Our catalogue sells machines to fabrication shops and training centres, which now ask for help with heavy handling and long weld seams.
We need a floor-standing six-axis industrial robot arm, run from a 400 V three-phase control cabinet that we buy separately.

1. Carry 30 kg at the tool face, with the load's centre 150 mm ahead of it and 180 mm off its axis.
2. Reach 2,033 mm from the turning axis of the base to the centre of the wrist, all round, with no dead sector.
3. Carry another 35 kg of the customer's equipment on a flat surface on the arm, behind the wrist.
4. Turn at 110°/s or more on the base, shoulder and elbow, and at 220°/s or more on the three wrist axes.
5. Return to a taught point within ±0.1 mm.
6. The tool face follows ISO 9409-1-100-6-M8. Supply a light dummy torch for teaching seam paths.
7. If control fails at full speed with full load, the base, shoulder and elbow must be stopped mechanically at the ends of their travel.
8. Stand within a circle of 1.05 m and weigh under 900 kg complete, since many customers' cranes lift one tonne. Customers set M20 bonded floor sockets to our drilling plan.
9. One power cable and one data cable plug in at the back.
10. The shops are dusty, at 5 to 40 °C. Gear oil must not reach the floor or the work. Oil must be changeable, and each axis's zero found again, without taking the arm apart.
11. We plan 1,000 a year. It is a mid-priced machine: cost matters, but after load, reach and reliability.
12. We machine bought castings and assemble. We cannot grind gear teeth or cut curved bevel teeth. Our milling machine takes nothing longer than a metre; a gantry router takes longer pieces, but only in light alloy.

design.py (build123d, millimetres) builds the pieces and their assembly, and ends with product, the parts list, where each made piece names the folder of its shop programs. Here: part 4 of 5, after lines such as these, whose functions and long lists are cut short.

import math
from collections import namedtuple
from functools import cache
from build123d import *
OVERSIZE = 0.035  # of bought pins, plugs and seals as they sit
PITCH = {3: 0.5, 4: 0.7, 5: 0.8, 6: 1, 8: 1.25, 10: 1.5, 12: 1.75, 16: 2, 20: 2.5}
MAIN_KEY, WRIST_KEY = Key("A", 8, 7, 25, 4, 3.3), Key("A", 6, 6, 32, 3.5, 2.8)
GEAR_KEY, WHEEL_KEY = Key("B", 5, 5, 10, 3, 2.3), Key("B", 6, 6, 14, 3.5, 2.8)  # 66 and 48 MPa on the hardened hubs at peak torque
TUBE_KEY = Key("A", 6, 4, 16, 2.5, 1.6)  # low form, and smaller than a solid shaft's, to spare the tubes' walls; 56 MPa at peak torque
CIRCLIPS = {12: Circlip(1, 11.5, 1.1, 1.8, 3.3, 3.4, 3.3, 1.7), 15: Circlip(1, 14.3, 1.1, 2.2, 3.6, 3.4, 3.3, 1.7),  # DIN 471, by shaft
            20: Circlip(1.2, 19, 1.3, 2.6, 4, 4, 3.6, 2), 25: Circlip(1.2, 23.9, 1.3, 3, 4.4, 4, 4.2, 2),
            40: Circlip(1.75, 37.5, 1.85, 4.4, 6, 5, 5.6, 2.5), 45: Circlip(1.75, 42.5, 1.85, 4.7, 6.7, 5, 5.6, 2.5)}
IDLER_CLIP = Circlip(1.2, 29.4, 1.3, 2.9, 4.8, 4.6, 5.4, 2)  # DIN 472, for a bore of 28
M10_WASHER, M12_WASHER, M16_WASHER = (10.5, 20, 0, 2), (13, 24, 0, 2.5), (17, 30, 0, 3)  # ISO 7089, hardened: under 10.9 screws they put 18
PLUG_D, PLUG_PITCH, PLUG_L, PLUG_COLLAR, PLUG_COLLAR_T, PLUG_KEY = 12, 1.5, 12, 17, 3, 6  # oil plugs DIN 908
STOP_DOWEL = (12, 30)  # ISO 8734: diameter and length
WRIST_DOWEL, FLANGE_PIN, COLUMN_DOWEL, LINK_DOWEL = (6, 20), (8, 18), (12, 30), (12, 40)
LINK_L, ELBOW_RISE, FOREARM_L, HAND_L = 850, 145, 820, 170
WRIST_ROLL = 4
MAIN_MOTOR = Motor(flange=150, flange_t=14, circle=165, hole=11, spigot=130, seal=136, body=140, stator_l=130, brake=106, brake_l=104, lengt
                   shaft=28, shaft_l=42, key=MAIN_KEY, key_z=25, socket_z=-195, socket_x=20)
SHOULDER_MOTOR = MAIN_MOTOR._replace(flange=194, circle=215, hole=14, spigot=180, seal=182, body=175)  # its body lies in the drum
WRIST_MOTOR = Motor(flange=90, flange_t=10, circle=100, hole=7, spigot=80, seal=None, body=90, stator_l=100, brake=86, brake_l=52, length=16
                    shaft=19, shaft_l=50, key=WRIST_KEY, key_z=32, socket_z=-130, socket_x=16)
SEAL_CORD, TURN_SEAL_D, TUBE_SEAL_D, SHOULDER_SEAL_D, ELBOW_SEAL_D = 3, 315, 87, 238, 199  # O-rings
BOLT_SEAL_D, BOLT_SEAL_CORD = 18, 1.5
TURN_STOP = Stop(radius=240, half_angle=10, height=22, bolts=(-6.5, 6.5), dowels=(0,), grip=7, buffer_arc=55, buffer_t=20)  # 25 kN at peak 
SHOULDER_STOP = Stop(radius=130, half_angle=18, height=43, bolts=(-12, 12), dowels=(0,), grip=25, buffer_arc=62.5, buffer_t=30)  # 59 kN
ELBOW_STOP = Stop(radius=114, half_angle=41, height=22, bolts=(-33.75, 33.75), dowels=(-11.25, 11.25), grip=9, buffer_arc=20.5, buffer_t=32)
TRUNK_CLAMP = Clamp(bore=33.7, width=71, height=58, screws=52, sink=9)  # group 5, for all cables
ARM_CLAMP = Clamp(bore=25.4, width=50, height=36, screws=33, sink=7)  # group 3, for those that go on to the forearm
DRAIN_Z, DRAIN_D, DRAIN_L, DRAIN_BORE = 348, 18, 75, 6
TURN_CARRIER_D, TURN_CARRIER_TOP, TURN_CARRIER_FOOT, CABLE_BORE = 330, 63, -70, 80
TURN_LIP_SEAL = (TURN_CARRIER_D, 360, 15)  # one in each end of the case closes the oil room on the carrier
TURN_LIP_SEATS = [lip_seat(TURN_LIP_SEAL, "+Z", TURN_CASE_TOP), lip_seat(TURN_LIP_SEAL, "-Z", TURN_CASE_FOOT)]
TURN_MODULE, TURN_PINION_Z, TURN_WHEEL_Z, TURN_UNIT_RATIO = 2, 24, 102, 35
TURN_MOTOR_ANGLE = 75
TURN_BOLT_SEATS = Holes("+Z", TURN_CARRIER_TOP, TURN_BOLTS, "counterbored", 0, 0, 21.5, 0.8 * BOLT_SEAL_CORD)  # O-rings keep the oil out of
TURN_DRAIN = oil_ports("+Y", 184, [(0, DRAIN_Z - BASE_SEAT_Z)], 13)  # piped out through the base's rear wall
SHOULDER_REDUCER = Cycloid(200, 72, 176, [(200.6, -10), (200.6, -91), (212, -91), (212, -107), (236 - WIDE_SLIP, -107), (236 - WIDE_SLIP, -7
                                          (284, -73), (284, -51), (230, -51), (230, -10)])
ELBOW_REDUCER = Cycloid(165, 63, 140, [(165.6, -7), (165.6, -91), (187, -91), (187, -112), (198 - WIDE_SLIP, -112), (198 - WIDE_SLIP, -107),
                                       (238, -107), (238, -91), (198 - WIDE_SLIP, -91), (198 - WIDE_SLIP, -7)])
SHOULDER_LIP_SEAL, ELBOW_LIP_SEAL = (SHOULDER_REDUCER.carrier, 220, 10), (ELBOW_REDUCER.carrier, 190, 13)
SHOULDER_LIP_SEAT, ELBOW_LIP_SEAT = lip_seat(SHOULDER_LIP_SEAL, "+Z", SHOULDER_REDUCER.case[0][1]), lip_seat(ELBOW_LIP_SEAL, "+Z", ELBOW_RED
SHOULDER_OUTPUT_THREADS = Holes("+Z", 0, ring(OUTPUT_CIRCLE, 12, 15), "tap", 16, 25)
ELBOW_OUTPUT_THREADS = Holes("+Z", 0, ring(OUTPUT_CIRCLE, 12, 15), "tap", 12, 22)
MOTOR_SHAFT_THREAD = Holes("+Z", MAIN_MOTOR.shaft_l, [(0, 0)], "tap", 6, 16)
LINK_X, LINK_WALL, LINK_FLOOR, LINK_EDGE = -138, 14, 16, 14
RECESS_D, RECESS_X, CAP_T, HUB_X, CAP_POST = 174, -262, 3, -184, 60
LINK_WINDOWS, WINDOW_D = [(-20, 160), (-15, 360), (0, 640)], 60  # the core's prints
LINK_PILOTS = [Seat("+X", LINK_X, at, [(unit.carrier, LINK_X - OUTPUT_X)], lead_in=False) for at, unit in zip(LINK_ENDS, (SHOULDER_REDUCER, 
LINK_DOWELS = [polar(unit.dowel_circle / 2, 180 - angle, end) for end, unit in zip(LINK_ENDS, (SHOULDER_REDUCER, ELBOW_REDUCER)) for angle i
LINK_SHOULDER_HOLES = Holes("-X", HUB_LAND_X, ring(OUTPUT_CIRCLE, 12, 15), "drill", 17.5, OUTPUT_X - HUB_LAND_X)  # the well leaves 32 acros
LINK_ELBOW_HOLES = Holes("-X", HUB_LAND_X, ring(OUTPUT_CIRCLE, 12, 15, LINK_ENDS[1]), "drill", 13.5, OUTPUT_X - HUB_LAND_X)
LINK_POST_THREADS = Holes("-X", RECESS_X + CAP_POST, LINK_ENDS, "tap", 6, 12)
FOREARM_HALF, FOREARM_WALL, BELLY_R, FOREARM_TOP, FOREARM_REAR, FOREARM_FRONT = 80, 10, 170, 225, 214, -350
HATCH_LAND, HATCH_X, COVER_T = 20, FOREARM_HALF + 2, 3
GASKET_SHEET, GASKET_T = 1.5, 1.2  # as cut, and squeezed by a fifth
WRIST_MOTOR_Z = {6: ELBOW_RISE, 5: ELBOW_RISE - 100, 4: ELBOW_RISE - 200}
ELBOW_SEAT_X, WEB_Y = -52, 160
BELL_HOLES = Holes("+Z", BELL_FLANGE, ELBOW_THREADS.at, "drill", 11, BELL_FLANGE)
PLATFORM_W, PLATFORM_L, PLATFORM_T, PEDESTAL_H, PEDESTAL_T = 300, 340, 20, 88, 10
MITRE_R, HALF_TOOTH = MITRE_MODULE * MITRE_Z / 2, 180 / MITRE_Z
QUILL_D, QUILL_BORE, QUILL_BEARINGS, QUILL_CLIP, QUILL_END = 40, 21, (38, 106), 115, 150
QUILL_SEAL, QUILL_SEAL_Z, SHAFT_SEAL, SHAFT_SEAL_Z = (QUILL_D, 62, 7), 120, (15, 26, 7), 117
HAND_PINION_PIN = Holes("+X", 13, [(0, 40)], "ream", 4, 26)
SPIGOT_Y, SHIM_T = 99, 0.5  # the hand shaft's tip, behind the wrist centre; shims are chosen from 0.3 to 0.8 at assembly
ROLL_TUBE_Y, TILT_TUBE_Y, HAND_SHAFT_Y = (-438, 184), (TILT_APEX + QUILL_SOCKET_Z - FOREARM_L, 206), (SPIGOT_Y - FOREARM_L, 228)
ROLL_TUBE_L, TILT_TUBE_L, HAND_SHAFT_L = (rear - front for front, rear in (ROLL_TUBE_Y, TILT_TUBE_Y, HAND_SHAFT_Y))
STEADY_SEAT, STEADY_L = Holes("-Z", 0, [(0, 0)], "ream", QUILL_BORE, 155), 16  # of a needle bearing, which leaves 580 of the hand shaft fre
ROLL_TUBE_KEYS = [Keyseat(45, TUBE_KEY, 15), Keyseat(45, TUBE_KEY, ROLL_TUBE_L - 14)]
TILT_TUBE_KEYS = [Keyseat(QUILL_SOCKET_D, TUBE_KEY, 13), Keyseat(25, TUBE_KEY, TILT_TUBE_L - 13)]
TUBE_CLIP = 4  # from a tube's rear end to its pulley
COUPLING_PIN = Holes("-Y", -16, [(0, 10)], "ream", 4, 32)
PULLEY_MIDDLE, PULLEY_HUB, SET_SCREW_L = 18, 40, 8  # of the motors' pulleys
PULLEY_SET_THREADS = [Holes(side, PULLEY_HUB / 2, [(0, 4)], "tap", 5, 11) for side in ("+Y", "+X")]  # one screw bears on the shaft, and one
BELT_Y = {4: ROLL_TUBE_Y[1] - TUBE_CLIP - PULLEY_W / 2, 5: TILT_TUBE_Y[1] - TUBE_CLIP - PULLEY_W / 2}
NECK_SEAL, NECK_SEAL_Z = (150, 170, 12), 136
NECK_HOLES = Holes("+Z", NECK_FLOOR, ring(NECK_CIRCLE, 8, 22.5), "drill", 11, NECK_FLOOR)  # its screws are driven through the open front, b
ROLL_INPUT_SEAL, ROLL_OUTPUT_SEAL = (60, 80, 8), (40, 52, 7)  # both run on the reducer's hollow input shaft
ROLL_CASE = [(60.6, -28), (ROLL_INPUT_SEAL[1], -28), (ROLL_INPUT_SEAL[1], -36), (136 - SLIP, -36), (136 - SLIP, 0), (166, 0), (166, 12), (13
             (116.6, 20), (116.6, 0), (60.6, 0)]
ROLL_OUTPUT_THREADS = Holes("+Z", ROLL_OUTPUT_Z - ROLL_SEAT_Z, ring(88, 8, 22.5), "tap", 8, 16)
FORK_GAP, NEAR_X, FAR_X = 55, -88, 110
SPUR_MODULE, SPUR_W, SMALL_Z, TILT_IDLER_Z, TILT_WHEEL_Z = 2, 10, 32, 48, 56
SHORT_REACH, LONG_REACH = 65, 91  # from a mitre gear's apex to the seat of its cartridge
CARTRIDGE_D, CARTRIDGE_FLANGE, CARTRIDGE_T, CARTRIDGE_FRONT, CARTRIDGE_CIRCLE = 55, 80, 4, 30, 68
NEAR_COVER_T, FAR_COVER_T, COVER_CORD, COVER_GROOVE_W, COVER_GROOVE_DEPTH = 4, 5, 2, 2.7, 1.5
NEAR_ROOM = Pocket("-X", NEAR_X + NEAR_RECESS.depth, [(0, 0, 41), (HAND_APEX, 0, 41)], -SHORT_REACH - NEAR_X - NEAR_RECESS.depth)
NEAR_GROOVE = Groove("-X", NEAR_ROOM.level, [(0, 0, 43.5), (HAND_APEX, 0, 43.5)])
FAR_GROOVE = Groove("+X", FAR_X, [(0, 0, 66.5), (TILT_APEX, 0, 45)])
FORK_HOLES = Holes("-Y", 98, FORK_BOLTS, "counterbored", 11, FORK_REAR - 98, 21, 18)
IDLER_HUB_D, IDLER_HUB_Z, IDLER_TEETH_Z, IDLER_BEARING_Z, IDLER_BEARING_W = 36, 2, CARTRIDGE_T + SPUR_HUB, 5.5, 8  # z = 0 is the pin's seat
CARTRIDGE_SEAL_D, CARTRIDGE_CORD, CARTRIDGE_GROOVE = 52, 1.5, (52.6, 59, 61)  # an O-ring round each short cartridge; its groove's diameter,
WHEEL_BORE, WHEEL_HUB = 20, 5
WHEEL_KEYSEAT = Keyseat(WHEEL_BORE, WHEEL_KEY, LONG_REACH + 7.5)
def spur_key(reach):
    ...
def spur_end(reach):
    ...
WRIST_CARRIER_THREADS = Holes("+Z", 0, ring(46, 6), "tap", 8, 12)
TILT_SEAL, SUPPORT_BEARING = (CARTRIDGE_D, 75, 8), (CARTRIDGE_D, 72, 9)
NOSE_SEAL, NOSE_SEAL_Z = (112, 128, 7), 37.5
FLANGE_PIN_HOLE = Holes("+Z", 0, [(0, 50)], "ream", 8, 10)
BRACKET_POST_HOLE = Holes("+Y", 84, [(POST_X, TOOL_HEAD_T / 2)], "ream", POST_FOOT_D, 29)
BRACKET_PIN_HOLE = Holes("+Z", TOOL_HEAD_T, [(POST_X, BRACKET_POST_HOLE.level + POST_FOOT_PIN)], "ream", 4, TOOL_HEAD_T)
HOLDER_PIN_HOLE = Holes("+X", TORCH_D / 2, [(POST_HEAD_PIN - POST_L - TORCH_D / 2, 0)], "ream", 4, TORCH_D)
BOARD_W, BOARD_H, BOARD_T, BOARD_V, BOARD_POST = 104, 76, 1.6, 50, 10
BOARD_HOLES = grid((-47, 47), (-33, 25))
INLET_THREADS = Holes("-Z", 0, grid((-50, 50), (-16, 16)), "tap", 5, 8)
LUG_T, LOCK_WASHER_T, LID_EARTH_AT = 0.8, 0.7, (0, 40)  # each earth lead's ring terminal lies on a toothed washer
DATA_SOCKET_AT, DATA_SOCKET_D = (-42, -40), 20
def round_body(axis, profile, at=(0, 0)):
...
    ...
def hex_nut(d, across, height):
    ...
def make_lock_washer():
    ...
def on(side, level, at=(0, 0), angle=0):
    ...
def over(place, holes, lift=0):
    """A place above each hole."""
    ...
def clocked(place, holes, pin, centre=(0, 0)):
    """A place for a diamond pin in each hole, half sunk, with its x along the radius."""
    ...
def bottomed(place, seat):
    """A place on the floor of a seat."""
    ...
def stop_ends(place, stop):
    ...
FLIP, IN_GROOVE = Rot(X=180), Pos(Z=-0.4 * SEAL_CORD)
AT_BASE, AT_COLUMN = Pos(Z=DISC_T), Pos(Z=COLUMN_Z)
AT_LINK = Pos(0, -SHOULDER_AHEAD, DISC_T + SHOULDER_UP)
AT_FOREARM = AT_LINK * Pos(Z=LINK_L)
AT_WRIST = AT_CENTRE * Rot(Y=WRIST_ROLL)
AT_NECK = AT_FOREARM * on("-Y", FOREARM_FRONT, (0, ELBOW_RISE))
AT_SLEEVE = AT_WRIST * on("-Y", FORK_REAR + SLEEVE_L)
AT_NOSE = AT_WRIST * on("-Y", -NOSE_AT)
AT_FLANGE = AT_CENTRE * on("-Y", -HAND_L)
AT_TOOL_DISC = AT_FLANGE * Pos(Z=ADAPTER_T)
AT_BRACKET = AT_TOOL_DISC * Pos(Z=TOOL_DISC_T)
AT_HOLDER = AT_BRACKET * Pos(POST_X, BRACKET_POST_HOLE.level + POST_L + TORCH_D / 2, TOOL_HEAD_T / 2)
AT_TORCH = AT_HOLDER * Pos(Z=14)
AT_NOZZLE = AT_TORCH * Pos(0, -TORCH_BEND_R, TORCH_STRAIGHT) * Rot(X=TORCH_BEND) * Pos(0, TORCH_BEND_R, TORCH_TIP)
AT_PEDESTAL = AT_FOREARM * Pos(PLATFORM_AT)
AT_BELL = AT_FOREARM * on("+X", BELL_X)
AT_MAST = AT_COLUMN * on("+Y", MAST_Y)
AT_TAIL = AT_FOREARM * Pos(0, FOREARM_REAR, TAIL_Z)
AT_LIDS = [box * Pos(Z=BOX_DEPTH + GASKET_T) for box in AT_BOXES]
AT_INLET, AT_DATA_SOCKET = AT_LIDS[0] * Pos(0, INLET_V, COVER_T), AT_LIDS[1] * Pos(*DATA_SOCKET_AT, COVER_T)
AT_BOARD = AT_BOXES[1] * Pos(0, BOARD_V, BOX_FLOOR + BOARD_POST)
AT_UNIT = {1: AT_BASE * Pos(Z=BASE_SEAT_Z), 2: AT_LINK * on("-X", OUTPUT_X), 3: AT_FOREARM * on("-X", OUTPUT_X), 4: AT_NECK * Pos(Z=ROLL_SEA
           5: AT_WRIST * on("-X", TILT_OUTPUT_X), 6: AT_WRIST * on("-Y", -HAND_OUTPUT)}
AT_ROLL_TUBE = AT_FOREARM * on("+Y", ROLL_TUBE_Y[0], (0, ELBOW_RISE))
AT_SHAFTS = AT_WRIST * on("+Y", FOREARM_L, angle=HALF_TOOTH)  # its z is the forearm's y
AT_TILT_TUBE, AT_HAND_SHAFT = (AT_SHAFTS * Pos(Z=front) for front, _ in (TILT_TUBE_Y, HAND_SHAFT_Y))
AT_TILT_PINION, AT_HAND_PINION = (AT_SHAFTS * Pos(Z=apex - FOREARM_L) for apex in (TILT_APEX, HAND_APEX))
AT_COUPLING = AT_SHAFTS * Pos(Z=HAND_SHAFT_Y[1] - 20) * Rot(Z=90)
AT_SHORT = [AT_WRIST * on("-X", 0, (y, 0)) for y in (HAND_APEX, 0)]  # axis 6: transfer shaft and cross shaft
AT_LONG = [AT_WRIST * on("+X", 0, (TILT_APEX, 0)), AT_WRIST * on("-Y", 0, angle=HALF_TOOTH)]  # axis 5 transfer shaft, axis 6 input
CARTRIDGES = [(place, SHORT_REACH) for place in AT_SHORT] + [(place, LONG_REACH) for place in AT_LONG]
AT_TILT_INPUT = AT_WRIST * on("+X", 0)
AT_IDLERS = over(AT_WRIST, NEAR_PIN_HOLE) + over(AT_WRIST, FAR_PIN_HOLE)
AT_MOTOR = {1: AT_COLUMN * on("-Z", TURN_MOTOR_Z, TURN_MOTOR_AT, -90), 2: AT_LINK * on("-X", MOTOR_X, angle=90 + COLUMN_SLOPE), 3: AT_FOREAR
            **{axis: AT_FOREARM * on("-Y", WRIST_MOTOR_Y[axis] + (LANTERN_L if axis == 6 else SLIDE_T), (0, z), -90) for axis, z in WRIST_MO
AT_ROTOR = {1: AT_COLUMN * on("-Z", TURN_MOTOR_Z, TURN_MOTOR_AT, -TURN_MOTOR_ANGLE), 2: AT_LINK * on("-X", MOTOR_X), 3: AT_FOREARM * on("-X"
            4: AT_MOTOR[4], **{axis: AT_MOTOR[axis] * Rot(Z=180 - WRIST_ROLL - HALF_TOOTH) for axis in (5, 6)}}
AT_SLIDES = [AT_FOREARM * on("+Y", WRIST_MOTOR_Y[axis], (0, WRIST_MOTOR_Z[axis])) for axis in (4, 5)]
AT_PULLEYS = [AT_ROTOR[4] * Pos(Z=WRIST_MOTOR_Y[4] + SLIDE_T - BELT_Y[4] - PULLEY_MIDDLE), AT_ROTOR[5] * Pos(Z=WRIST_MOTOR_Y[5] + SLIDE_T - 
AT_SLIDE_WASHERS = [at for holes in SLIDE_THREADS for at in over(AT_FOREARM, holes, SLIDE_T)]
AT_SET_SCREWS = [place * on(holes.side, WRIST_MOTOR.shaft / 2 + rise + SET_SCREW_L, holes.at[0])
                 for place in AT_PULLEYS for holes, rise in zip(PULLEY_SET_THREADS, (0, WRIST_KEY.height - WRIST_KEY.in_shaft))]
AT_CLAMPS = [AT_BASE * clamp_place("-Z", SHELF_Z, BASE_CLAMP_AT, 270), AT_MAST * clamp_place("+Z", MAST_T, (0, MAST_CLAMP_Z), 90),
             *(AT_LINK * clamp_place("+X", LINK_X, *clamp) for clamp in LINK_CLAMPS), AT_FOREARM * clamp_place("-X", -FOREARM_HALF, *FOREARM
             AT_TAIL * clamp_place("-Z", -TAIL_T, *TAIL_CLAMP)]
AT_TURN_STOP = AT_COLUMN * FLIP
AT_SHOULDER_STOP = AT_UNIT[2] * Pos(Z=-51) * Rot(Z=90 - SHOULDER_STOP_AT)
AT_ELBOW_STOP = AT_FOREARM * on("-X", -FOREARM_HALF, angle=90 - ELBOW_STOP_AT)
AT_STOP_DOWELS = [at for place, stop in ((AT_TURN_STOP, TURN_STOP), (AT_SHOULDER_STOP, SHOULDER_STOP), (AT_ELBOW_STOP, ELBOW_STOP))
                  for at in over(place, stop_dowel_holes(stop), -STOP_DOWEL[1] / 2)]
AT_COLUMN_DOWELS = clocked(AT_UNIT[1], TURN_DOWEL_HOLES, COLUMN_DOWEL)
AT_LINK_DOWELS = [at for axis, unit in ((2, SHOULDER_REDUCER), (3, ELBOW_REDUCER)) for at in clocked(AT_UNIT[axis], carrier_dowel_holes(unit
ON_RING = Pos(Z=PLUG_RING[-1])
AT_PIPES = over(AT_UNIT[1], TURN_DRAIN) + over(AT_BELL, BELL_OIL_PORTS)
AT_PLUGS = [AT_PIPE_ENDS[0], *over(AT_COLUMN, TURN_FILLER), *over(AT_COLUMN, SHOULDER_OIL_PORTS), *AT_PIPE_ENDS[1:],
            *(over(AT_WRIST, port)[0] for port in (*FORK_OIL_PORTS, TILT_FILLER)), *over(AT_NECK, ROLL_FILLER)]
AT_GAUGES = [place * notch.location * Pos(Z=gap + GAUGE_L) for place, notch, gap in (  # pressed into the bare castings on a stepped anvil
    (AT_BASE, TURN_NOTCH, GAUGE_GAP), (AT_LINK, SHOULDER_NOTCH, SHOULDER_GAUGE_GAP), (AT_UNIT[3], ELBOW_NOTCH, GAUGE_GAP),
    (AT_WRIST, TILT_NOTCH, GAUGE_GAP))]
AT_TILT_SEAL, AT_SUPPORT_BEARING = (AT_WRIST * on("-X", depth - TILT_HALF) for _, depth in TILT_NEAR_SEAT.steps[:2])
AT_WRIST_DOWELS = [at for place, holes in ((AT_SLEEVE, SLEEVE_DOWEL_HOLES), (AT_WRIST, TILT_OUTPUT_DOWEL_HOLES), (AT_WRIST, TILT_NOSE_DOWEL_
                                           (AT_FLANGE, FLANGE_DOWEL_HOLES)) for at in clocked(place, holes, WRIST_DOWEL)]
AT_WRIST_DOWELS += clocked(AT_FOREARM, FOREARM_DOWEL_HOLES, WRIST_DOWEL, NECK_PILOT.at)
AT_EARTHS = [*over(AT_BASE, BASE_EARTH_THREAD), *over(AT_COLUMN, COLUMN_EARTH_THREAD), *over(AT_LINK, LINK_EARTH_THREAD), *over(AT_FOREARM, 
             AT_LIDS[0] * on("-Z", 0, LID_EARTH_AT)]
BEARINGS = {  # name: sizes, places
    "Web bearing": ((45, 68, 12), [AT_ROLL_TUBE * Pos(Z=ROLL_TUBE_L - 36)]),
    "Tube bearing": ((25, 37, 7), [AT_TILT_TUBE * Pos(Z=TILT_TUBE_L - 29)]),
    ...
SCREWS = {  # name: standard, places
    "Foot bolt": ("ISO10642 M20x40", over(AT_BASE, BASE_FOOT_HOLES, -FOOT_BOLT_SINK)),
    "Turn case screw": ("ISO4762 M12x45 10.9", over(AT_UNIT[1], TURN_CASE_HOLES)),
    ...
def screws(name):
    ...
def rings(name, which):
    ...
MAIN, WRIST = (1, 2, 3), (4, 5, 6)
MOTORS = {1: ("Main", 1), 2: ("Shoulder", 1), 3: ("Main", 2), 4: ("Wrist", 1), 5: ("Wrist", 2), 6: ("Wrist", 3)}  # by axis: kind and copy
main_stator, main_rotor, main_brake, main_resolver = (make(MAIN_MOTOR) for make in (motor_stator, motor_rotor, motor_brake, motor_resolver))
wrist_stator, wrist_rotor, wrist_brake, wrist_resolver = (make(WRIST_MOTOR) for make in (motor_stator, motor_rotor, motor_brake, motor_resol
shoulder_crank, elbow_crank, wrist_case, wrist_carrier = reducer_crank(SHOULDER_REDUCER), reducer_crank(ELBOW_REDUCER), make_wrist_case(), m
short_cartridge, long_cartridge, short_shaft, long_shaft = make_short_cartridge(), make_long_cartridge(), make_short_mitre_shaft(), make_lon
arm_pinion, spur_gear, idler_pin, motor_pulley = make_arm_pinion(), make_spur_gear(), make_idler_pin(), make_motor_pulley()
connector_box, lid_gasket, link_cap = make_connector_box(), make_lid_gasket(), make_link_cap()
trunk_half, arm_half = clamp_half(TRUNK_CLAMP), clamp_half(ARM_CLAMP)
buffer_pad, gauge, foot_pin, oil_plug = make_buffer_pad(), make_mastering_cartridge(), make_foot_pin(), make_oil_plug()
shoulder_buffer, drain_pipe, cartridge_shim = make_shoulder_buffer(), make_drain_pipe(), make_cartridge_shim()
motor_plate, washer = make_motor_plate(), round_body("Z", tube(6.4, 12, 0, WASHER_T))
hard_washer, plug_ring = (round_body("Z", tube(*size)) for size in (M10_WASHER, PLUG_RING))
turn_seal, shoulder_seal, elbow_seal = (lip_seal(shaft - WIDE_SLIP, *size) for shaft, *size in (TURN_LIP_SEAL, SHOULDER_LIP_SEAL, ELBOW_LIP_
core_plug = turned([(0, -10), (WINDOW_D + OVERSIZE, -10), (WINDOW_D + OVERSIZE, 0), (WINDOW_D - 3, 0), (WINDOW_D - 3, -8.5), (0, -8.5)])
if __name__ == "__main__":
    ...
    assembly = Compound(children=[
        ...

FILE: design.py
        AT_DATA_SOCKET * make_data_socket(),  # Data socket-1
        AT_DATA_SOCKET * Pos(Z=-COVER_T - 4) * hex_nut(DATA_SOCKET_D, 24, 4),  # Socket nut-1
        *[place * make_lock_washer() for place in AT_EARTHS],  # Earth lock washer
        AT_LIDS[0] * Pos(*LID_EARTH_AT, COVER_T) * hex_nut(6, 10, 5.2),  # Earth nut-1
        AT_BOARD * make_resolver_board(),  # Resolver board-1
        *[AT_BOARD * Pos(*at, -BOARD_POST) * standoff(3, BOARD_POST, 6, 5.5) for at in BOARD_HOLES],  # Board standoff
        AT_UNIT[1] * make_turn_case(),  # Turn reducer case-1
        AT_UNIT[1] * make_turn_carrier(),  # Turn reducer carrier-1
        AT_UNIT[1] * Rot(Z=TURN_MOTOR_ANGLE + 180 / TURN_WHEEL_Z) * make_turn_centre_gear(),  # Turn reducer gear-1
        *[bottomed(AT_UNIT[1], seat) * turn_seal for seat in TURN_LIP_SEATS],  # Turn seal
        AT_UNIT[1] * Pos(Z=TURN_CARRIER_TOP) * IN_GROOVE * o_ring(TURN_SEAL_D),  # Turn O-ring-1
        AT_UNIT[1] * Pos(Z=TURN_CARRIER_TOP) * IN_GROOVE * o_ring(TUBE_SEAL_D),  # Cable tube O-ring-1
        AT_COLUMN * make_column(),  # Column-1
        AT_TURN_STOP * make_turn_stop(),  # Turn stop-1
        AT_TURN_STOP * Pos(Z=TURN_STOP.height - TURN_STOP.buffer_t) * make_turn_buffer(),  # Turn buffer-1
        *[place * o_ring(BOLT_SEAL_D, BOLT_SEAL_CORD) for place in over(AT_UNIT[1], TURN_BOLT_SEATS, -TURN_BOLT_SEATS.sink / 2)],  # Bolt O-ring
        *[place * diamond_pin(*COLUMN_DOWEL) for place in AT_COLUMN_DOWELS],  # Column dowel
        AT_UNIT[1] * Pos(Z=TURN_CARRIER_TOP) * make_cable_liner(),  # Cable liner-1
        *[place * ON_RING * drain_pipe for place in AT_PIPES],  # Drain pipe
        AT_MAST * make_cable_mast(),  # Cable mast-1
        *[AT_MOTOR[axis] * main_stator for axis in (1, 3)],  # Main motor stator
        *[AT_ROTOR[axis] * main_rotor for axis in (1, 3)],  # Main motor rotor
        *[AT_MOTOR[axis] * main_brake for axis in (1, 3)],  # Main motor brake
        *[AT_MOTOR[axis] * main_resolver for axis in (1, 3)],  # Main motor resolver
        *[AT_MOTOR[axis] * IN_GROOVE * o_ring(MAIN_MOTOR.seal) for axis in (1, 3)],  # Main motor O-ring
        AT_MOTOR[2] * motor_stator(SHOULDER_MOTOR),  # Shoulder motor stator-1
        AT_ROTOR[2] * motor_rotor(SHOULDER_MOTOR),  # Shoulder motor rotor-1
        AT_MOTOR[2] * motor_brake(SHOULDER_MOTOR),  # Shoulder motor brake-1
        AT_MOTOR[2] * motor_resolver(SHOULDER_MOTOR),  # Shoulder motor resolver-1
        AT_MOTOR[2] * IN_GROOVE * o_ring(SHOULDER_MOTOR.seal),  # Shoulder motor O-ring-1
        *[AT_ROTOR[axis] * key_in(motor_key(MAIN_MOTOR)) for axis in MAIN],  # Main motor key
        AT_ROTOR[1] * make_turn_pinion(),  # Turn pinion-1
        *[AT_ROTOR[axis] * arm_pinion for axis in (2, 3)],  # Arm pinion
        AT_UNIT[2] * make_shoulder_case(),  # Shoulder reducer case-1
        AT_UNIT[2] * reducer_carrier(SHOULDER_REDUCER, SHOULDER_OUTPUT_THREADS),  # Shoulder reducer carrier-1
        *[AT_UNIT[2] * place * shoulder_crank for place in crank_places(SHOULDER_REDUCER)],  # Shoulder reducer crank
        bottomed(AT_UNIT[2], SHOULDER_LIP_SEAT) * shoulder_seal,  # Shoulder seal-1
        AT_UNIT[2] * on("-Z", -73) * IN_GROOVE * o_ring(SHOULDER_SEAL_D),  # Shoulder O-ring-1
        AT_SHOULDER_STOP * make_shoulder_stop(),  # Shoulder stop-1
        *[place * shoulder_buffer for place in stop_ends(AT_SHOULDER_STOP, SHOULDER_STOP)],  # Shoulder buffer
        AT_ELBOW_STOP * make_elbow_stop(),  # Elbow stop-1
        AT_ELBOW_STOP * Pos(Z=ELBOW_STOP.height) * make_elbow_buffer(),  # Elbow buffer-1
        *[place * dowel(*STOP_DOWEL) for place in AT_STOP_DOWELS],  # Stop dowel
        AT_LINK * make_link_arm(),  # Link arm-1
        *[place * diamond_pin(*LINK_DOWEL) for place in AT_LINK_DOWELS],  # Link dowel
        *[place * round_body("Z", tube(*M16_WASHER)) for place in over(AT_LINK, LINK_SHOULDER_HOLES)],  # Shoulder washer
        *[place * round_body("Z", tube(*M12_WASHER)) for place in over(AT_LINK, LINK_ELBOW_HOLES)],  # Elbow washer
        *[AT_LINK * on("+X", LINK_X, at) * core_plug for at in LINK_WINDOWS],  # Core plug
        *[place * standoff(6, CAP_POST, 10, 10) for place in over(AT_LINK, LINK_POST_THREADS)],  # Cap post
        *[place * link_cap for place in over(AT_LINK, LINK_POST_THREADS, CAP_POST)],  # Link cap
        AT_UNIT[3] * make_elbow_case(),  # Elbow reducer case-1
        AT_UNIT[3] * reducer_carrier(ELBOW_REDUCER, ELBOW_OUTPUT_THREADS),  # Elbow reducer carrier-1
        *[AT_UNIT[3] * place * elbow_crank for place in crank_places(ELBOW_REDUCER)],  # Elbow reducer crank
        bottomed(AT_UNIT[3], ELBOW_LIP_SEAT) * elbow_seal,  # Elbow seal-1
        AT_UNIT[3] * on("-Z", -107) * IN_GROOVE * o_ring(ELBOW_SEAL_D),  # Elbow O-ring-1
        AT_BELL * make_elbow_bell(),  # Elbow bell-1
        *[place * hard_washer for place in over(AT_BELL, BELL_HOLES)],  # Elbow case washer
        AT_FOREARM * make_forearm(),  # Forearm-1
        AT_FOREARM * on("+X", HATCH_X) * make_hatch_gasket(),  # Hatch gasket-1
        AT_FOREARM * on("+X", HATCH_X + GASKET_T) * make_hatch(),  # Hatch-1
        AT_TAIL * make_tail_bracket(),  # Tail bracket-1
        AT_PEDESTAL * make_pedestal(),  # Pedestal-1
        AT_PEDESTAL * Pos(Z=PEDESTAL_H) * make_top_plate(),  # Top plate-1
        *[AT_MOTOR[axis] * wrist_stator for axis in WRIST],  # Wrist motor stator
        *[AT_ROTOR[axis] * wrist_rotor for axis in WRIST],  # Wrist motor rotor
        *[AT_MOTOR[axis] * wrist_brake for axis in WRIST],  # Wrist motor brake
        *[AT_MOTOR[axis] * wrist_resolver for axis in WRIST],  # Wrist motor resolver
        *[AT_ROTOR[axis] * key_in(motor_key(WRIST_MOTOR)) for axis in WRIST],  # Wrist motor key
        *[place * motor_plate for place in AT_SLIDES],  # Motor plate
        *[place * washer for place in AT_SLIDE_WASHERS],  # Motor plate washer
        *[place * motor_pulley for place in AT_PULLEYS],  # Motor pulley
        *[place * set_screw(5, SET_SCREW_L, 2.5) for place in AT_SET_SCREWS],  # Pulley set screw
        AT_FOREARM * on("+Y", BELT_Y[4], (0, ELBOW_RISE)) * timing_belt(ELBOW_RISE - WRIST_MOTOR_Z[4], 0),  # Roll belt-1
        AT_FOREARM * on("+Y", BELT_Y[5], (0, ELBOW_RISE)) * timing_belt(ELBOW_RISE - WRIST_MOTOR_Z[5], WRIST_ROLL + HALF_TOOTH),  # Tilt belt-1
        AT_FOREARM * on("+Y", FOREARM_REAR, (0, ELBOW_RISE)) * make_lantern(),  # Lantern-1
        AT_ROLL_TUBE * make_roll_tube(),  # Roll tube-1
        *[AT_ROLL_TUBE * key_in(seat) for seat in ROLL_TUBE_KEYS],  # Roll tube key
        AT_FOREARM * on("+Y", WEB_Y, (0, ELBOW_RISE)) * make_roll_pulley(),  # Roll pulley-1
        AT_ROLL_TUBE * Pos(Z=ROLL_TUBE_L - TUBE_CLIP) * circlip(45),  # Roll circlip-1
        AT_TILT_TUBE * make_tilt_tube(),  # Tilt tube-1
        *[AT_TILT_TUBE * key_in(seat) for seat in TILT_TUBE_KEYS],  # Tilt tube key
        AT_SHAFTS * Pos(Z=ROLL_TUBE_Y[1]) * make_tilt_pulley(),  # Tilt pulley-1
        AT_TILT_TUBE * Pos(Z=TILT_TUBE_L - TUBE_CLIP) * circlip(25),  # Tilt circlip-1
        AT_TILT_TUBE * Pos(Z=STEADY_SEAT.depth - STEADY_L) * turned(tube(15.03, STEADY_SEAT.d + OVERSIZE, 0, STEADY_L)),  # Steady bearing-1
        AT_TILT_PINION * make_tilt_pinion(),  # Tilt pinion-1
        AT_TILT_PINION * make_quill_spacer(),  # Quill spacer-1
        AT_TILT_PINION * Pos(Z=QUILL_CLIP) * circlip(QUILL_D),  # Quill circlip-1
        AT_TILT_PINION * Pos(Z=QUILL_SEAL_Z) * lip_seal(*QUILL_SEAL),  # Quill seal-1
        AT_TILT_PINION * Pos(Z=SHAFT_SEAL_Z) * lip_seal(*SHAFT_SEAL),  # Hand shaft seal-1

        AT_HAND_SHAFT * Pos(Z=6) * round_body("Z", tube(10.1, 16, 0, SHIM_T)),  # Spigot shim-1
        AT_HAND_SHAFT * make_hand_shaft(),  # Hand shaft-1
        AT_HAND_PINION * make_hand_pinion(),  # Hand pinion-1
        over(AT_HAND_PINION, HAND_PINION_PIN, -25)[0] * dowel(4 + OVERSIZE, 24),  # Pinion pin-1
        AT_COUPLING * make_coupling(),  # Coupling-1
        over(AT_COUPLING, COUPLING_PIN, -31)[0] * dowel(4 + OVERSIZE, 30),  # Coupling pin-1
        AT_NECK * make_neck(),  # Neck-1
        *[place * hard_washer for place in over(AT_NECK, NECK_HOLES)],  # Neck washer
        AT_UNIT[4] * make_roll_case(),  # Roll reducer case-1
        AT_UNIT[4] * Rot(Z=-WRIST_ROLL) * make_roll_output(),  # Roll reducer output-1
        AT_UNIT[4] * Rot(Z=180) * make_roll_input(),  # Roll reducer input-1
        AT_UNIT[4] * on("-Z", ROLL_CASE[0][1]) * lip_seal(*ROLL_INPUT_SEAL),  # Roll input seal-1
        AT_UNIT[4] * Pos(Z=ROLL_OUTPUT_THREADS.level - ROLL_OUTPUT_SEAL[2] - 3) * lip_seal(*ROLL_OUTPUT_SEAL),  # Roll output seal-1
        AT_NECK * Pos(Z=NECK_SEAL_Z) * lip_seal(*NECK_SEAL),  # Neck seal-1
        AT_SLEEVE * make_sleeve(),  # Sleeve-1
        AT_WRIST * make_fork(),  # Fork-1
        *[place * hard_washer for place in over(AT_WRIST, FORK_HOLES, -FORK_HOLES.sink)],  # Fork washer
        *[place * short_cartridge for place in AT_SHORT],  # Short cartridge
        *[place * Pos(Z=sum(CARTRIDGE_GROOVE[1:]) / 2) * o_ring(CARTRIDGE_SEAL_D, CARTRIDGE_CORD) for place in AT_SHORT],  # Cartridge O-ring
        *[place * long_cartridge for place in AT_LONG],  # Long cartridge
        *[place * Pos(Z=reach) * cartridge_shim for place, reach in CARTRIDGES],  # Cartridge shim
        *[place * short_shaft for place in AT_SHORT],  # Short mitre shaft
        *[place * long_shaft for place in AT_LONG],  # Long mitre shaft
        *[place * key_in(spur_key(reach)) for place, reach in CARTRIDGES],  # Gear key
        *[place * Pos(Z=reach + CARTRIDGE_T) * spur_gear for place, reach in CARTRIDGES[:3]],  # Spur gear
        *[place * Pos(Z=spur_end(reach)) * circlip(15) for place, reach in CARTRIDGES[:3]],  # Gear circlip
        AT_TILT_INPUT * key_in(WHEEL_KEYSEAT),  # Wheel key-1
        AT_TILT_INPUT * Pos(Z=spur_end(LONG_REACH) - SPUR_W - WHEEL_HUB) * make_tilt_wheel(),  # Tilt wheel-1
        AT_TILT_INPUT * Pos(Z=spur_end(LONG_REACH)) * circlip(WHEEL_BORE),  # Wheel circlip-1
        *[place * idler_pin for place in AT_IDLERS],  # Idler pin
        AT_IDLERS[0] * Rot(Z=180 / SMALL_Z) * make_hand_idler(),  # Hand idler-1
        AT_IDLERS[1] * Rot(Z=180 / TILT_IDLER_Z) * make_tilt_idler(),  # Tilt idler-1
        *[place * Pos(Z=IDLER_BEARING_Z + IDLER_BEARING_W) * circlip(12) for place in AT_IDLERS],  # Idler circlip
        *[place * Pos(Z=IDLER_BEARING_Z - IDLER_CLIP.thickness) * bore_circlip(IDLER_CLIP) for place in AT_IDLERS],  # Idler bore circlip
        AT_WRIST * on("+X", NEAR_GROOVE.level + COVER_GROOVE_DEPTH / 2) * laid_o_ring(NEAR_GROOVE),  # Near cover O-ring-1
        AT_WRIST * on("-X", NEAR_ROOM.level, angle=180) * make_near_cover(),  # Near cover-1
        AT_WRIST * on("+X", FAR_GROOVE.level - COVER_GROOVE_DEPTH / 2) * laid_o_ring(FAR_GROOVE),  # Far cover O-ring-1
        AT_WRIST * on("+X", FAR_X) * make_far_cover(),  # Far cover-1
        AT_WRIST * make_tilting_housing(),  # Tilting housing-1
        AT_TILT_SEAL * lip_seal(*TILT_SEAL),  # Tilt seal-1
        AT_UNIT[5] * wrist_case,  # Tilt reducer case-1
        AT_UNIT[5] * wrist_carrier,  # Tilt reducer carrier-1
        AT_TILT_INPUT * make_tilt_input(),  # Tilt reducer input-1
        AT_NOSE * make_nose(),  # Nose-1
        AT_UNIT[6] * wrist_case,  # Hand reducer case-1
        AT_UNIT[6] * Rot(Z=WRIST_ROLL) * wrist_carrier,  # Hand reducer carrier-1
        AT_LONG[1] * make_hand_input(),  # Hand reducer input-1
        AT_NOSE * Pos(Z=NOSE_SEAL_Z) * lip_seal(*NOSE_SEAL),  # Nose seal-1
        AT_FLANGE * make_flange(),  # Flange-1
        *[place * diamond_pin(*WRIST_DOWEL) for place in AT_WRIST_DOWELS],  # Wrist dowel
        clocked(AT_FLANGE, FLANGE_PIN_HOLE, FLANGE_PIN)[0] * diamond_pin(*FLANGE_PIN),  # Flange pin-1
        AT_FLANGE * make_tool_adapter(),  # Tool adapter-1
        AT_TOOL_DISC * make_tool_disc(),  # Tool disc-1
        AT_BRACKET * make_tool_bracket(),  # Tool bracket-1
        over(AT_BRACKET, BRACKET_POST_HOLE)[0] * make_torch_post(),  # Torch post-1
        AT_HOLDER * make_torch_holder(),  # Torch holder-1
        *[place * dowel(4 + OVERSIZE, 18) for place in over(AT_HOLDER, HOLDER_PIN_HOLE, -19) + over(AT_BRACKET, BRACKET_PIN_HOLE, -20)],  # Post pin
        AT_TORCH * make_torch_tube(),  # Torch tube-1
        AT_NOZZLE * make_torch_nozzle(),  # Torch nozzle-1
        *[place * half * trunk_half for place in AT_CLAMPS[:2] for half in (Pos(), Pos(Z=TRUNK_CLAMP.height) * FLIP)],  # Trunk clamp half
        *[place * half * arm_half for place in AT_CLAMPS[2:] for half in (Pos(), Pos(Z=ARM_CLAMP.height) * FLIP)],  # Arm clamp half
        *[place * ON_RING * oil_plug for place in AT_PLUGS],  # Oil plug
        *[place * plug_ring for place in AT_PLUGS + AT_PIPES],  # Sealing ring
        *[place * gauge for place in AT_GAUGES],  # Mastering cartridge
        *screws("Cartridge cap"),  # Cartridge cap
        *rings("Web bearing", 0),  # Web bearing inner
        *rings("Web bearing", 1),  # Web bearing outer
        *rings("Tube bearing", 0),  # Tube bearing inner
        *rings("Tube bearing", 1),  # Tube bearing outer
        *rings("Quill bearing", 0),  # Quill bearing inner
        *rings("Quill bearing", 1),  # Quill bearing outer
        *rings("Spigot bearing", 0),  # Spigot bearing inner
        *rings("Spigot bearing", 1),  # Spigot bearing outer
        *rings("Shaft bearing", 0),  # Shaft bearing inner
        *rings("Shaft bearing", 1),  # Shaft bearing outer
        *rings("Cartridge bearing", 0),  # Cartridge bearing inner
        *rings("Cartridge bearing", 1),  # Cartridge bearing outer
        *rings("Idler bearing", 0),  # Idler bearing inner
        *rings("Idler bearing", 1),  # Idler bearing outer
        *rings("Support bearing", 0),  # Support bearing inner
        *rings("Support bearing", 1),  # Support bearing outer
        *screws("Foot bolt"),  # Foot bolt
        *screws("Turn case screw"),  # Turn case screw
        *screws("Column bolt"),  # Column bolt
        *screws("Turn pinion screw"),  # Turn pinion screw
        *screws("Arm pinion screw"),  # Arm pinion screw
        *screws("Main motor screw"),  # Main motor screw
        *screws("Shoulder motor screw"),  # Shoulder motor screw
        *screws("Shoulder case screw"),  # Shoulder case screw
        *screws("Turn stop screw"),  # Turn stop screw
        *screws("Shoulder stop screw"),  # Shoulder stop screw
        *screws("Elbow stop screw"),  # Elbow stop screw
        *screws("Shoulder bolt"),  # Shoulder bolt
        *screws("Elbow case screw"),  # Elbow case screw
        *screws("Elbow bolt"),  # Elbow bolt
        *screws("Cap screw"),  # Cap screw
        *screws("Neck screw"),  # Neck screw
        *screws("Roll case screw"),  # Roll case screw
        *screws("Sleeve screw"),  # Sleeve screw
        *screws("Wrist motor screw"),  # Wrist motor screw
        *screws("Motor plate screw"),  # Motor plate screw
        *screws("Lantern screw"),  # Lantern screw
        *screws("Hatch screw"),  # Hatch screw
        *screws("Fork screw"),  # Fork screw
        *screws("Cartridge screw"),  # Cartridge screw
        *screws("Wrist case screw"),  # Wrist case screw
        *screws("Tilt carrier screw"),  # Tilt carrier screw
        *screws("Near cover screw"),  # Near cover screw
        *screws("Far cover screw"),  # Far cover screw
        *screws("Nose screw"),  # Nose screw
        *screws("Flange screw"),  # Flange screw
        *screws("Adapter screw"),  # Adapter screw
        *screws("Tool disc screw"),  # Tool disc screw
        *screws("Bracket screw"),  # Bracket screw
        *screws("Pedestal screw"),  # Pedestal screw
        *screws("Top plate screw"),  # Top plate screw
        *screws("Mast screw"),  # Mast screw
        *screws("Tail screw"),  # Tail screw
        *screws("Shelf clamp screw"),  # Shelf clamp screw
        *screws("Mast clamp screw"),  # Mast clamp screw
        *screws("Arm clamp screw"),  # Arm clamp screw
        *screws("Plate clamp screw"),  # Plate clamp screw
        *screws("Earth screw"),  # Earth screw
        *screws("Box screw"),  # Box screw
        *screws("Board screw"),  # Board screw
        *screws("Inlet screw"),  # Inlet screw
        *screws("Lid screw"),  # Lid screw
    ])

    def point(place, *at):
        return [round(v, 3) for v in (place * Pos(*at)).position]

    def way(place, *along):
        return [round(v, 6) for v in (place * Pos(*along or (0, 0, 1))).position - place.position]

    def bought(name, material, finish, grams, **more):
        return {"bought": name, "material": material, "finish": finish, "grams": grams, **more}

    def tapped(*patterns):
        return [{"male": False, "d": holes.d, "pitch": pitch_of(holes), "from": point(place), "to": point(place, 0, 0, -holes.depth)} for holes in patterns for place in over(Pos(), holes)]

    def thread(male, d, start, end, pitch=None):
        return [{"male": male, "d": d, "pitch": pitch or PITCH[d], "from": [0, 0, start], "to": [0, 0, end]}]

    ORANGE, BLACK, DARK, GREY = "#c4691f paint", "#232323 paint", "#3a3a39 paint", "#707070 paint"
    IRON, CAST_ALU, BAR_ALU, SHEET_ALU = "ductile iron", "aluminium A356", "aluminium 6061-T6", "aluminium 5052-H32"
    MILD_STEEL, SHAFT_STEEL, GEAR_STEEL, STEEL = "mild steel S235", "steel C45", "case-hardening steel 16MnCr5", "alloy steel"
    MAIN_SERVO = "AC servo motor 400 V 3.8 kW, 20 N m, 50 N m peak, 3600 rpm top, 8 A, with 24 V spring brake and resolver"
    SHOULDER_SERVO = "AC servo motor 400 V 5.7 kW, 30 N m, 60 N m peak, 3600 rpm top, 12 A, with 24 V spring brake and resolver"
    WRIST_SERVO = "AC servo motor 400 V 1.1 kW, 3.6 N m, 10 N m peak, 4500 rpm top, 2.8 A, with 24 V spring brake and resolver"
    REDUCERS = {1: "cycloidal reducer, hollow, 35 to 1, 3100 N m, bore 80, with main bearings and centre gear",
                2: "cycloidal reducer, three cranks, 161 to 1, 3700 N m, with main bearings and dowel holes",
                3: "cycloidal reducer, three cranks, 141 to 1, 1600 N m, with main bearings, dowel holes and a notch in its case",
                4: "strain wave reducer, hollow, 100 to 1, 265 N m, flange 166, with crossed roller bearing, for oil",
                5: "cycloidal reducer, flange 126, 51 to 1, 250 N m, with main bearings and output seal",
                6: "cycloidal reducer, flange 126, 81 to 1, 250 N m, with main bearings and output seal"}
    MADE = [
        (IRON, BLACK, ["Base"]), (IRON, ORANGE, ["Column"]), (MILD_STEEL, "#4a4a48 paint", ["Floor disc"]),
        (CAST_ALU, ORANGE, ["Link arm", "Forearm", "Neck", "Fork", "Tilting housing"]), (CAST_ALU, BLACK, ["Connector box", "Pedestal"]), (CAST_ALU, "aluminium", ["Elbow bell"]),
        (BAR_ALU, ORANGE, ["Sleeve"]), (BAR_ALU, DARK, ["Nose", "Lantern"]), (BAR_ALU, GREY, ["Tool adapter", "Tool disc", "Tool bracket"]),
        ("acetal (POM)", "black plastic", ["Cable liner"]), ("stainless steel 304", "bright steel", ["Cartridge shim"]),
        (SHEET_ALU, ORANGE, ["Link cap", "Hatch", "Near cover", "Far cover"]), (SHEET_ALU, BLACK, ["Power lid", "Data lid", "Top plate"]),
        (MILD_STEEL, BLACK, ["Cable mast", "Tail bracket"]), (MILD_STEEL, "blackened steel", ["Motor plate"]),
        ("alloy steel 42CrMo4", "grey steel", ["Torch post", "Torch holder"]), ("brass C260", "#8a6a42 paint", ["Torch tube"]), ("brass C360", "brass", ["Torch nozzle"]),
        (SHAFT_STEEL, "blackened steel", ["Foot pin", "Trailing stop", "Turn stop", "Shoulder stop"]), ("alloy steel 42CrMo4", "blackened steel", ["Elbow stop"]),
        (SHAFT_STEEL, "blackened steel", ["Roll tube", "Tilt tube", "Roll pulley", "Tilt pulley", "Coupling", "Short cartridge", "Long cartridge", "Idler pin", "Quill spacer"]),
        (SHAFT_STEEL, "zinc steel", ["Flange"]), ("hardened shaft steel", "bright steel", ["Hand shaft"]), ("brass C360", "brass", ["Mastering cartridge"]),
        (GEAR_STEEL, "bright steel", ["Turn pinion", "Arm pinion", "Tilt pinion", "Hand pinion", "Short mitre shaft", "Long mitre shaft", "Spur gear", "Tilt wheel", "Hand idler", "Tilt idler"]),
        ("rubber NBR", "black rubber", ["Lid gasket", "Hatch gasket"]),
        ("TPU", "black rubber", ["Turn buffer", "Shoulder buffer", "Elbow buffer", "Buffer pad"]),
        ("FR4", "green plastic", ["Resolver board"]),
    ]
    pieces = {name: {"folder": name.lower().replace(" ", "_"), "material": material, "finish": finish} for material, finish, names in MADE for name in names}
    pieces |= {name: {"bought": standard, "finish": "black steel"} for name, (standard, _) in SCREWS.items()}
    pieces |= {f"{name} {part}": bought("ball bearing {} C3, {} x {} x {}".format(number, *BEARINGS[name][0]), "bearing steel", "bright steel", round(share * grams, 1))
               for part, share in (("inner", 0.35), ("outer", 0.65)) for name, number, grams in (
        ("Web bearing", "6909-2RS", 130), ("Tube bearing", "6805-2RS", 22), ("Quill bearing", "6808", 33), ("Shaft bearing", "6901", 11), ("Spigot bearing", "6900", 10),
        ("Cartridge bearing", "6002", 30), ("Idler bearing", "6001", 21), ("Support bearing", "6811", 83))}
    pieces |= {f"{name} O-ring": {"bought": f"ORING {d}x{SEAL_CORD}"} for name, d in (
        ("Turn", TURN_SEAL_D), ("Cable tube", TUBE_SEAL_D), ("Main motor", MAIN_MOTOR.seal), ("Shoulder motor", SHOULDER_MOTOR.seal), ("Shoulder", SHOULDER_SEAL_D), ("Elbow", ELBOW_SEAL_D))}
    pieces |= {f"{name} key": bought("parallel key DIN6885 {} {} x {} x {}, steel C45".format(*key), SHAFT_STEEL, "bright steel", grams) for name, key, grams in (
        ("Main motor", MAIN_KEY, 10), ("Wrist motor", WRIST_KEY, 9), ("Roll tube", TUBE_KEY, 3), ("Tilt tube", TUBE_KEY, 3), ("Gear", GEAR_KEY, 2), ("Wheel", WHEEL_KEY, 4))}
    pieces |= {f"{name} circlip": bought(f"shaft circlip DIN 471 {d} x {CIRCLIPS[d].thickness}", "spring steel", "black steel", grams, flexible=True) for name, d, grams in (
        ("Roll", 45, 7.5), ("Quill", QUILL_D, 6), ("Tilt", 25, 2), ("Wheel", WHEEL_BORE, 1.3), ("Gear", 15, 0.7), ("Idler", 12, 0.5))}
    pieces["Stop dowel"] = bought("hardened dowel pin {} m6 x {}, steel, ISO 8734".format(*STOP_DOWEL), STEEL, "bright steel", 26)
    pieces |= {name: bought("hardened diamond locating pin {} x {}, shank p6, head f6, steel".format(*pin), STEEL, "bright steel", grams) for name, pin, grams in (
        ("Wrist dowel", WRIST_DOWEL, 3.6), ("Flange pin", FLANGE_PIN, 5.7), ("Column dowel", COLUMN_DOWEL, 21), ("Link dowel", LINK_DOWEL, 28))}
    pieces |= {f"{name} seal": bought("rotary shaft seal {} x {} x {}, type A, FKM".format(*size), "rubber", "#6b3a16 plastic", grams) for name, size, grams in (
        ("Neck", NECK_SEAL, 75), ("Roll input", ROLL_INPUT_SEAL, 26), ("Roll output", ROLL_OUTPUT_SEAL, 10), ("Quill", QUILL_SEAL, 19), ("Hand shaft", SHAFT_SEAL, 4),
        ("Tilt", TILT_SEAL, 24), ("Turn", TURN_LIP_SEAL, 310), ("Shoulder", SHOULDER_LIP_SEAL, 85), ("Elbow", ELBOW_LIP_SEAL, 115))}
    pieces |= {name: bought(f"coiled spring pin, heavy duty, ISO 8748 4 x {length}", "spring steel", "black steel", 0.08 * length) for name, length in (
        ("Pinion pin", 24), ("Coupling pin", 30), ("Post pin", 18))}
    pieces |= {
        "Main motor stator": bought(MAIN_SERVO, STEEL, DARK, 11500), "Main motor rotor": bought(MAIN_SERVO, STEEL, "bright steel", 4200, threads=tapped(MOTOR_SHAFT_THREAD)),
        "Main motor brake": bought(MAIN_SERVO, STEEL, DARK, 3800), "Main motor resolver": bought(MAIN_SERVO, STEEL, DARK, 500),
        "Shoulder motor stator": bought(SHOULDER_SERVO, STEEL, DARK, 17500), "Shoulder motor rotor": bought(SHOULDER_SERVO, STEEL, "bright steel", 6300, threads=tapped(MOTOR_SHAFT_THREAD)),
        "Shoulder motor brake": bought(SHOULDER_SERVO, STEEL, DARK, 4200), "Shoulder motor resolver": bought(SHOULDER_SERVO, STEEL, DARK, 500),
        "Wrist motor stator": bought(WRIST_SERVO, STEEL, DARK, 2600), "Wrist motor rotor": bought(WRIST_SERVO, STEEL, "bright steel", 1200),
        "Wrist motor brake": bought(WRIST_SERVO, STEEL, DARK, 1000), "Wrist motor resolver": bought(WRIST_SERVO, STEEL, DARK, 250),
        "Turn reducer case": bought(REDUCERS[1], STEEL, "grey steel", 26000, threads=tapped(TURN_DRAIN)), "Turn reducer gear": bought(REDUCERS[1], STEEL, "bright steel", 4000),
        "Turn reducer carrier": bought(REDUCERS[1], STEEL, "grey steel", 48000),
        "Shoulder reducer case": bought(REDUCERS[2], STEEL, "grey steel", 12000), "Shoulder reducer crank": bought(REDUCERS[2], STEEL, "bright steel", 800),
        "Shoulder reducer carrier": bought(REDUCERS[2], STEEL, "grey steel", 20500, threads=tapped(SHOULDER_OUTPUT_THREADS)),
        "Elbow reducer case": bought(REDUCERS[3], STEEL, ORANGE, 8200), "Elbow reducer crank": bought(REDUCERS[3], STEEL, "bright steel", 600),
        "Elbow reducer carrier": bought(REDUCERS[3], STEEL, "grey steel", 13000, threads=tapped(ELBOW_OUTPUT_THREADS)),
        "Roll reducer case": bought(REDUCERS[4], STEEL, "grey steel", 4200), "Roll reducer input": bought(REDUCERS[4], STEEL, "bright steel", 500),
        "Roll reducer output": bought(REDUCERS[4], STEEL, "bright steel", 1600, threads=tapped(ROLL_OUTPUT_THREADS)),
        "Tilt reducer case": bought(REDUCERS[5], STEEL, "grey steel", 1150), "Tilt reducer input": bought(REDUCERS[5], STEEL, "bright steel", 160),
        "Tilt reducer carrier": bought(REDUCERS[5], STEEL, "bright steel", 1650, threads=tapped(WRIST_CARRIER_THREADS)),
        "Hand reducer case": bought(REDUCERS[6], STEEL, "grey steel", 1150), "Hand reducer input": bought(REDUCERS[6], STEEL, "bright steel", 130),
        "Hand reducer carrier": bought(REDUCERS[6], STEEL, "bright steel", 1650, threads=tapped(WRIST_CARRIER_THREADS)),
        "Steady bearing": bought("drawn cup needle bearing HK1516-2RS, 15 x 21 x 16", "bearing steel", "bright steel", 15),
        "Motor pulley": bought("timing pulley HTD 5M, 40 teeth, 15 mm belt, bore 19, keyway", "aluminium 6061", "aluminium", 160, threads=tapped(*PULLEY_SET_THREADS)),
        "Roll belt": bought("timing belt round-tooth 5 mm, 15 wide, endless, 600 long, 120 teeth", "rubber", "black rubber", 31, flexible=True),
        "Tilt belt": bought("timing belt round-tooth 5 mm, 15 wide, endless, 400 long, 80 teeth", "rubber", "black rubber", 20, flexible=True),
        "Nose seal": bought("rotary shaft seal 112 x 128 x 7, NBR, made to size", "rubber", "black rubber", 28),
        "Foot bolt": bought("countersunk socket screw ISO 10642 M20 x 40, 10.9", STEEL, BLACK, 115, threads=thread(True, 20, -10.2, -40)),
        "Near cover screw": {"bought": SCREWS["Near cover screw"][0], "finish": ORANGE},
        "Pulley set screw": {"bought": f"ISO4026 M5x{SET_SCREW_L}"}, "Motor plate washer": {"bought": "ISO7089 M6"},
        "Shoulder washer": {"bought": "ISO7089 M16"}, "Elbow washer": {"bought": "ISO7089 M12"},  # 300 HV
        **{f"{name} washer": {"bought": "ISO7089 M10"} for name in ("Elbow case", "Neck", "Fork")},  # 300 HV
        "Oil plug": bought("screw plug DIN908 M12x1.5, steel, hexagon socket 6", STEEL, "zinc steel", 13.4, threads=thread(True, PLUG_D, -1.5 * PLUG_PITCH, -PLUG_L, PLUG_PITCH)),
        "Sealing ring": bought("flat sealing ring DIN 7603 12 x 16 x 1.5, copper, for M12", "copper", "copper", 1.1),
        "Idler bore circlip": bought("bore circlip DIN 472 28 x 1.2, groove 29.4 x 1.3", "spring steel", "black steel", 1.8, flexible=True),
        "Cartridge O-ring": {"bought": f"ORING {CARTRIDGE_SEAL_D}x{CARTRIDGE_CORD}"},
        **{f"{name} cover O-ring": bought(f"O-ring, NBR 70, cord {COVER_CORD}, inside {d}, laid in a groove", "rubber NBR", "black rubber", grams)
           for name, d, grams in (("Near", 166, 2.1), ("Far", 227, 2.8))},
        "Core plug": bought("core plug DIN 443 60", "steel DC01", ORANGE, 50),
        "Bolt O-ring": {"bought": f"ORING {BOLT_SEAL_D}x{BOLT_SEAL_CORD}"}, "Spigot shim": bought(f"shim ring DIN 988 10 x 16 x {SHIM_T}", "spring steel", "bright steel", 0.5),
        "Drain pipe": bought(f"round extension nipple M12 x 1.5, male and female, {DRAIN_L} long, hexagon socket 6", STEEL, "zinc steel", 114,
                             threads=thread(True, PLUG_D, -1.5 * PLUG_PITCH, -PLUG_L, PLUG_PITCH) + thread(False, PLUG_D, DRAIN_L, DRAIN_L - 15, PLUG_PITCH)),
        "Cap post": bought(f"male-female hexagon standoff M6 x {CAP_POST} + 10, 10 across flats, brass", "brass", "brass", 44, threads=thread(True, 6, -1.5, -10) + thread(False, 6, CAP_POST, CAP_POST - 12)),
        "Board standoff": bought("male-female hexagon standoff M3 x 10 + 6, 5.5 across flats, brass", "brass", "brass", 2, threads=thread(True, 3, -0.75, -6) + thread(False, 3, BOARD_POST, BOARD_POST - 6)),
        "Trunk clamp half": bought(f"half of a split hose clamp DIN 3015-1, group 5, bore {TRUNK_CLAMP.bore}", "PP", "black plastic", 22),
        "Arm clamp half": bought(f"half of a split hose clamp DIN 3015-1, group 3, bore {ARM_CLAMP.bore}", "PP", "black plastic", 11),
        "Power inlet": bought("heavy-duty bulkhead connector, 42 pins, 500 V 16 A, with leading earth contacts and a screen frame", "aluminium", "grey paint", 320, threads=tapped(INLET_THREADS)),
        "Data socket": bought("M23 panel socket, 6 pins, 60 V 7 A", "brass", "nickel", 45, threads=thread(True, DATA_SOCKET_D, 0, -11, 1.5)),
        "Earth lock washer": bought("toothed lock washer DIN 6797 A 6.4", "spring steel", "zinc steel", 0.3), "Earth nut": {"bought": "ISO4032 M6"},
        "Socket nut": bought("lock nut M20 x 1.5", "brass", "nickel", 6, threads=thread(False, DATA_SOCKET_D, 0, 4, 1.5)),
    }

    # -------- Order of assembly; each step also says which body takes its copies, and what they are joined to --------
    # Screws are set with thread locker, and metal joints of the gear rooms and boxes with flange sealant; neither these nor oil and grease are drawn
    bodies, joins = {"base": []}, []
    UP, DOWN, RIGHT, LEFT, REAR, FRONT = [0, 0, 1], [0, 0, -1], [1, 0, 0], [-1, 0, 0], [0, 1, 0], [0, -1, 0]
    FAR, NEAR = way(AT_WRIST, 1, 0, 0), way(AT_WRIST, -1, 0, 0)

    def some(name, first, last):
        return [f"{name}-{k}" for k in range(first, last + 1)]

    def put(body, copies, side, travel=80, **held):
        copies = [copies] if isinstance(copies, str) else copies
        bodies.setdefault(body, []).extend(copies)
        joins.extend([copy, other, how] for how, other in held.items() for copy in copies)
        return {"put": copies, "from": side, "travel": travel}

    def drive_in(body, name, first=1, last=None):
        standard, places = SCREWS[name]
        return put(body, some(name, first, last or len(places)), way(places[first - 1]), 350)

    def drive_from_aside(body, name, centre, rise):
        """Screws under an overhang, which come in from the rim."""
        return [{"put": put(body, f"{name}-{k + 1}", UP)["put"], "path": [way(place, 0, 0, rise), [round(v) for v in place.position - centre.position]]}
                for k, place in enumerate(SCREWS[name][1])]

    def unit(side, travel, *parts):
        return {"put": [copy for body, copies in parts for copy in put(body, copies, side)["put"]], "from": side, "travel": travel}

    def group(name, side, travel, *steps):
        return [{"group": name, "steps": list(steps)}, {"put": ["@" + name], "from": side, "travel": travel}]

    def bearing(name, k, side, travel, shaft, housing, fit="press"):
        """shaft and housing: the body and the copy that each ring sits on."""
        inner, outer = f"{name} inner-{k}", f"{name} outer-{k}"
        joins.extend([[inner, shaft[1], fit], [outer, housing[1], "press"]])
        return unit(side, travel, (shaft[0], inner), (housing[0], outer))

    def motor_part(axis, part):
        return "{0} motor {2}-{1}".format(*MOTORS[axis], part)

    def motor(axis, body, *fitted):
        key, rotor = f"Main motor key-{axis}" if axis in MAIN else motor_part(axis, "key"), motor_part(axis, "rotor")
        return group(f"motor {axis}", way(AT_MOTOR[axis], 0, 0, -1), 450,
                     unit(way(AT_MOTOR[axis]), 50, (body, [motor_part(axis, part) for part in ("stator", "brake", "resolver")]), (f"rotor {axis}", rotor)),
                     put(f"rotor {axis}", key, way(AT_ROTOR[axis], 1, 0, 0), press=rotor), *fitted)

    def main_motor(axis, body, pinion, k):
        front, rotor, (kind, copy) = way(AT_MOTOR[axis]), f"rotor {axis}", MOTORS[axis]
        return [*motor(axis, body, put(rotor, f"{pinion}-{k}", front), drive_in(rotor, f"{pinion} screw", k, k), put(body, motor_part(axis, "O-ring"), front, 120)),
                drive_in(body, f"{kind} motor screw", 4 * copy - 3, 4 * copy)]

    def belt_motor(axis, belt):
        k, rotor = axis - 3, f"rotor {axis}"
        four = (4 * k - 3, 4 * k)
        return [*motor(axis, "forearm", put("forearm", f"Motor plate-{k}", FRONT), drive_in("forearm", "Wrist motor screw", *four),
                       put(rotor, f"Motor pulley-{k}", FRONT), *(put(rotor, f"Pulley set screw-{n}", way(AT_SET_SCREWS[n - 1])) for n in (2 * k - 1, 2 * k))),
                put("forearm", belt, RIGHT) | {"in_place": "wound"},
                put("forearm", some("Motor plate washer", *four), REAR, 250), drive_in("forearm", "Motor plate screw", *four)]

    def mitre_cartridge(k, body, shaft_body):
        place, size, copy = CARTRIDGES[k - 1][0], "Short" if k < 3 else "Long", 2 - k % 2
        sleeve, shaft, outer, inner = f"{size} cartridge-{copy}", f"{size} mitre shaft-{copy}", way(place), way(place, 0, 0, -1)
        return [put(body, f"Cartridge shim-{k}", outer),
                *group(f"cartridge {k}", outer, 150, put(body, sleeve, outer), *([put(body, f"Cartridge O-ring-{k}", inner)] if size == "Short" else []),
                       bearing("Cartridge bearing", 2 * k - 1, inner, 40, (shaft_body, shaft), (body, sleeve)),
                       put(shaft_body, shaft, inner, 120),  # a tube backs the first bearing's inner ring through the empty second seat
                       bearing("Cartridge bearing", 2 * k, outer, 40, (shaft_body, shaft), (body, sleeve)),
                       put(shaft_body, f"Gear key-{k}", way(place, 1, 0, 0), press=shaft)),
                drive_in(body, "Cartridge screw", 4 * k - 3, 4 * k)]

    def keyed(body, gear, clip, shaft, side):
        return [put(body, gear, side), put(body, clip, side, snap=shaft)]

    def dowels(body, k, side, piece):
        return put(body, some("Wrist dowel", 2 * k - 1, 2 * k), side, 120, press=piece)

    def idler_on_pin(k, body, gear, side):
        pin, inboard = f"Idler pin-{k}", [-v for v in side]
        return [put("fork", pin, side, press="Fork-1"),
                *group(body, side, 80, put(body, gear, side), bearing("Idler bearing", k, inboard, 40, ("fork", pin), (body, gear)),
                       put(body, f"Idler bore circlip-{k}", inboard, snap=gear)),
                put("fork", f"Idler circlip-{k}", side, snap=pin)]

    def buffered(body, name, buffers, pins):
        stop = f"{name} stop-1"
        return [*group(f"{name.lower()} stop", LEFT, 260, put(body, stop, LEFT), put(body, some("Stop dowel", *pins), RIGHT, press=stop),
                       put(body, some(f"{name} buffer", 1, buffers), LEFT, glue=stop)), drive_in(body, f"{name} stop screw")]

    def plugged(body, k, travel=80):
        return [put(body, f"{name}-{k}", way(AT_PLUGS[k - 1]), travel) for name in ("Sealing ring", "Oil plug")]

    def piped(body, k):
        return [put(body, copy, way(AT_PIPES[k - 1]), 300) for copy in (f"Sealing ring-{len(AT_PLUGS) + k}", f"Drain pipe-{k}")]

    def earthing(body, k):
        return [put(body, f"Earth lock washer-{k}", way(AT_EARTHS[k - 1])), drive_in(body, "Earth screw", k, k)]

    CLAMP_BODIES = ["base", "column", "link arm", "link arm", "forearm", "forearm"]
    CLAMP_HALVES = some("Trunk clamp half", 1, 4) + some("Arm clamp half", 1, 8)
    # The wrist is built outward from the forearm, so that a straight driver reaches each ring of screws from the front; it is run in on its own motors
    wrist = [
        put("forearm", "Neck-1", FRONT, 200), put("forearm", some("Neck washer", 1, 8), FRONT, 200), drive_in("forearm", "Neck screw"),
        *group("roll reducer", FRONT, 120, unit(FRONT, 120, ("forearm", "Roll reducer case-1"), ("fork", "Roll reducer output-1"), ("roll tube", "Roll reducer input-1")),
               put("forearm", "Roll input seal-1", REAR, press="Roll reducer case-1"), put("fork", "Roll output seal-1", FRONT, press="Roll reducer output-1")),
        drive_in("forearm", "Roll case screw"),
        *group("sleeve", FRONT, 900, put("fork", "Sleeve-1", UP), dowels("fork", 1, FRONT, "Sleeve-1"),
               bearing("Quill bearing", 1, FRONT, 80, ("tilt tube", "Tilt pinion-1"), ("fork", "Sleeve-1")),
               *group("quill", FRONT, 160, put("tilt tube", "Tilt pinion-1", UP), put("tilt tube", "Hand shaft seal-1", REAR, press="Tilt pinion-1")),
               bearing("Quill bearing", 2, REAR, 80, ("tilt tube", "Tilt pinion-1"), ("fork", "Sleeve-1")),
               put("tilt tube", "Quill spacer-1", REAR), put("tilt tube", "Quill circlip-1", REAR, snap="Tilt pinion-1"), put("fork", "Quill seal-1", REAR, press="Sleeve-1"),
               *group("tilt tube", REAR, 80, put("tilt tube", "Tilt tube-1", UP, press="Tilt pinion-1"), put("tilt tube", "Steady bearing-1", FRONT, 200, press="Tilt tube-1"),
                      put("tilt tube", "Tilt tube key-1", way(AT_SHAFTS, 1, 0, 0), press="Tilt tube-1"))),
        drive_in("fork", "Sleeve screw"), put("forearm", "Neck seal-1", FRONT, 160, press="Neck-1"),
        *plugged("forearm", 10),
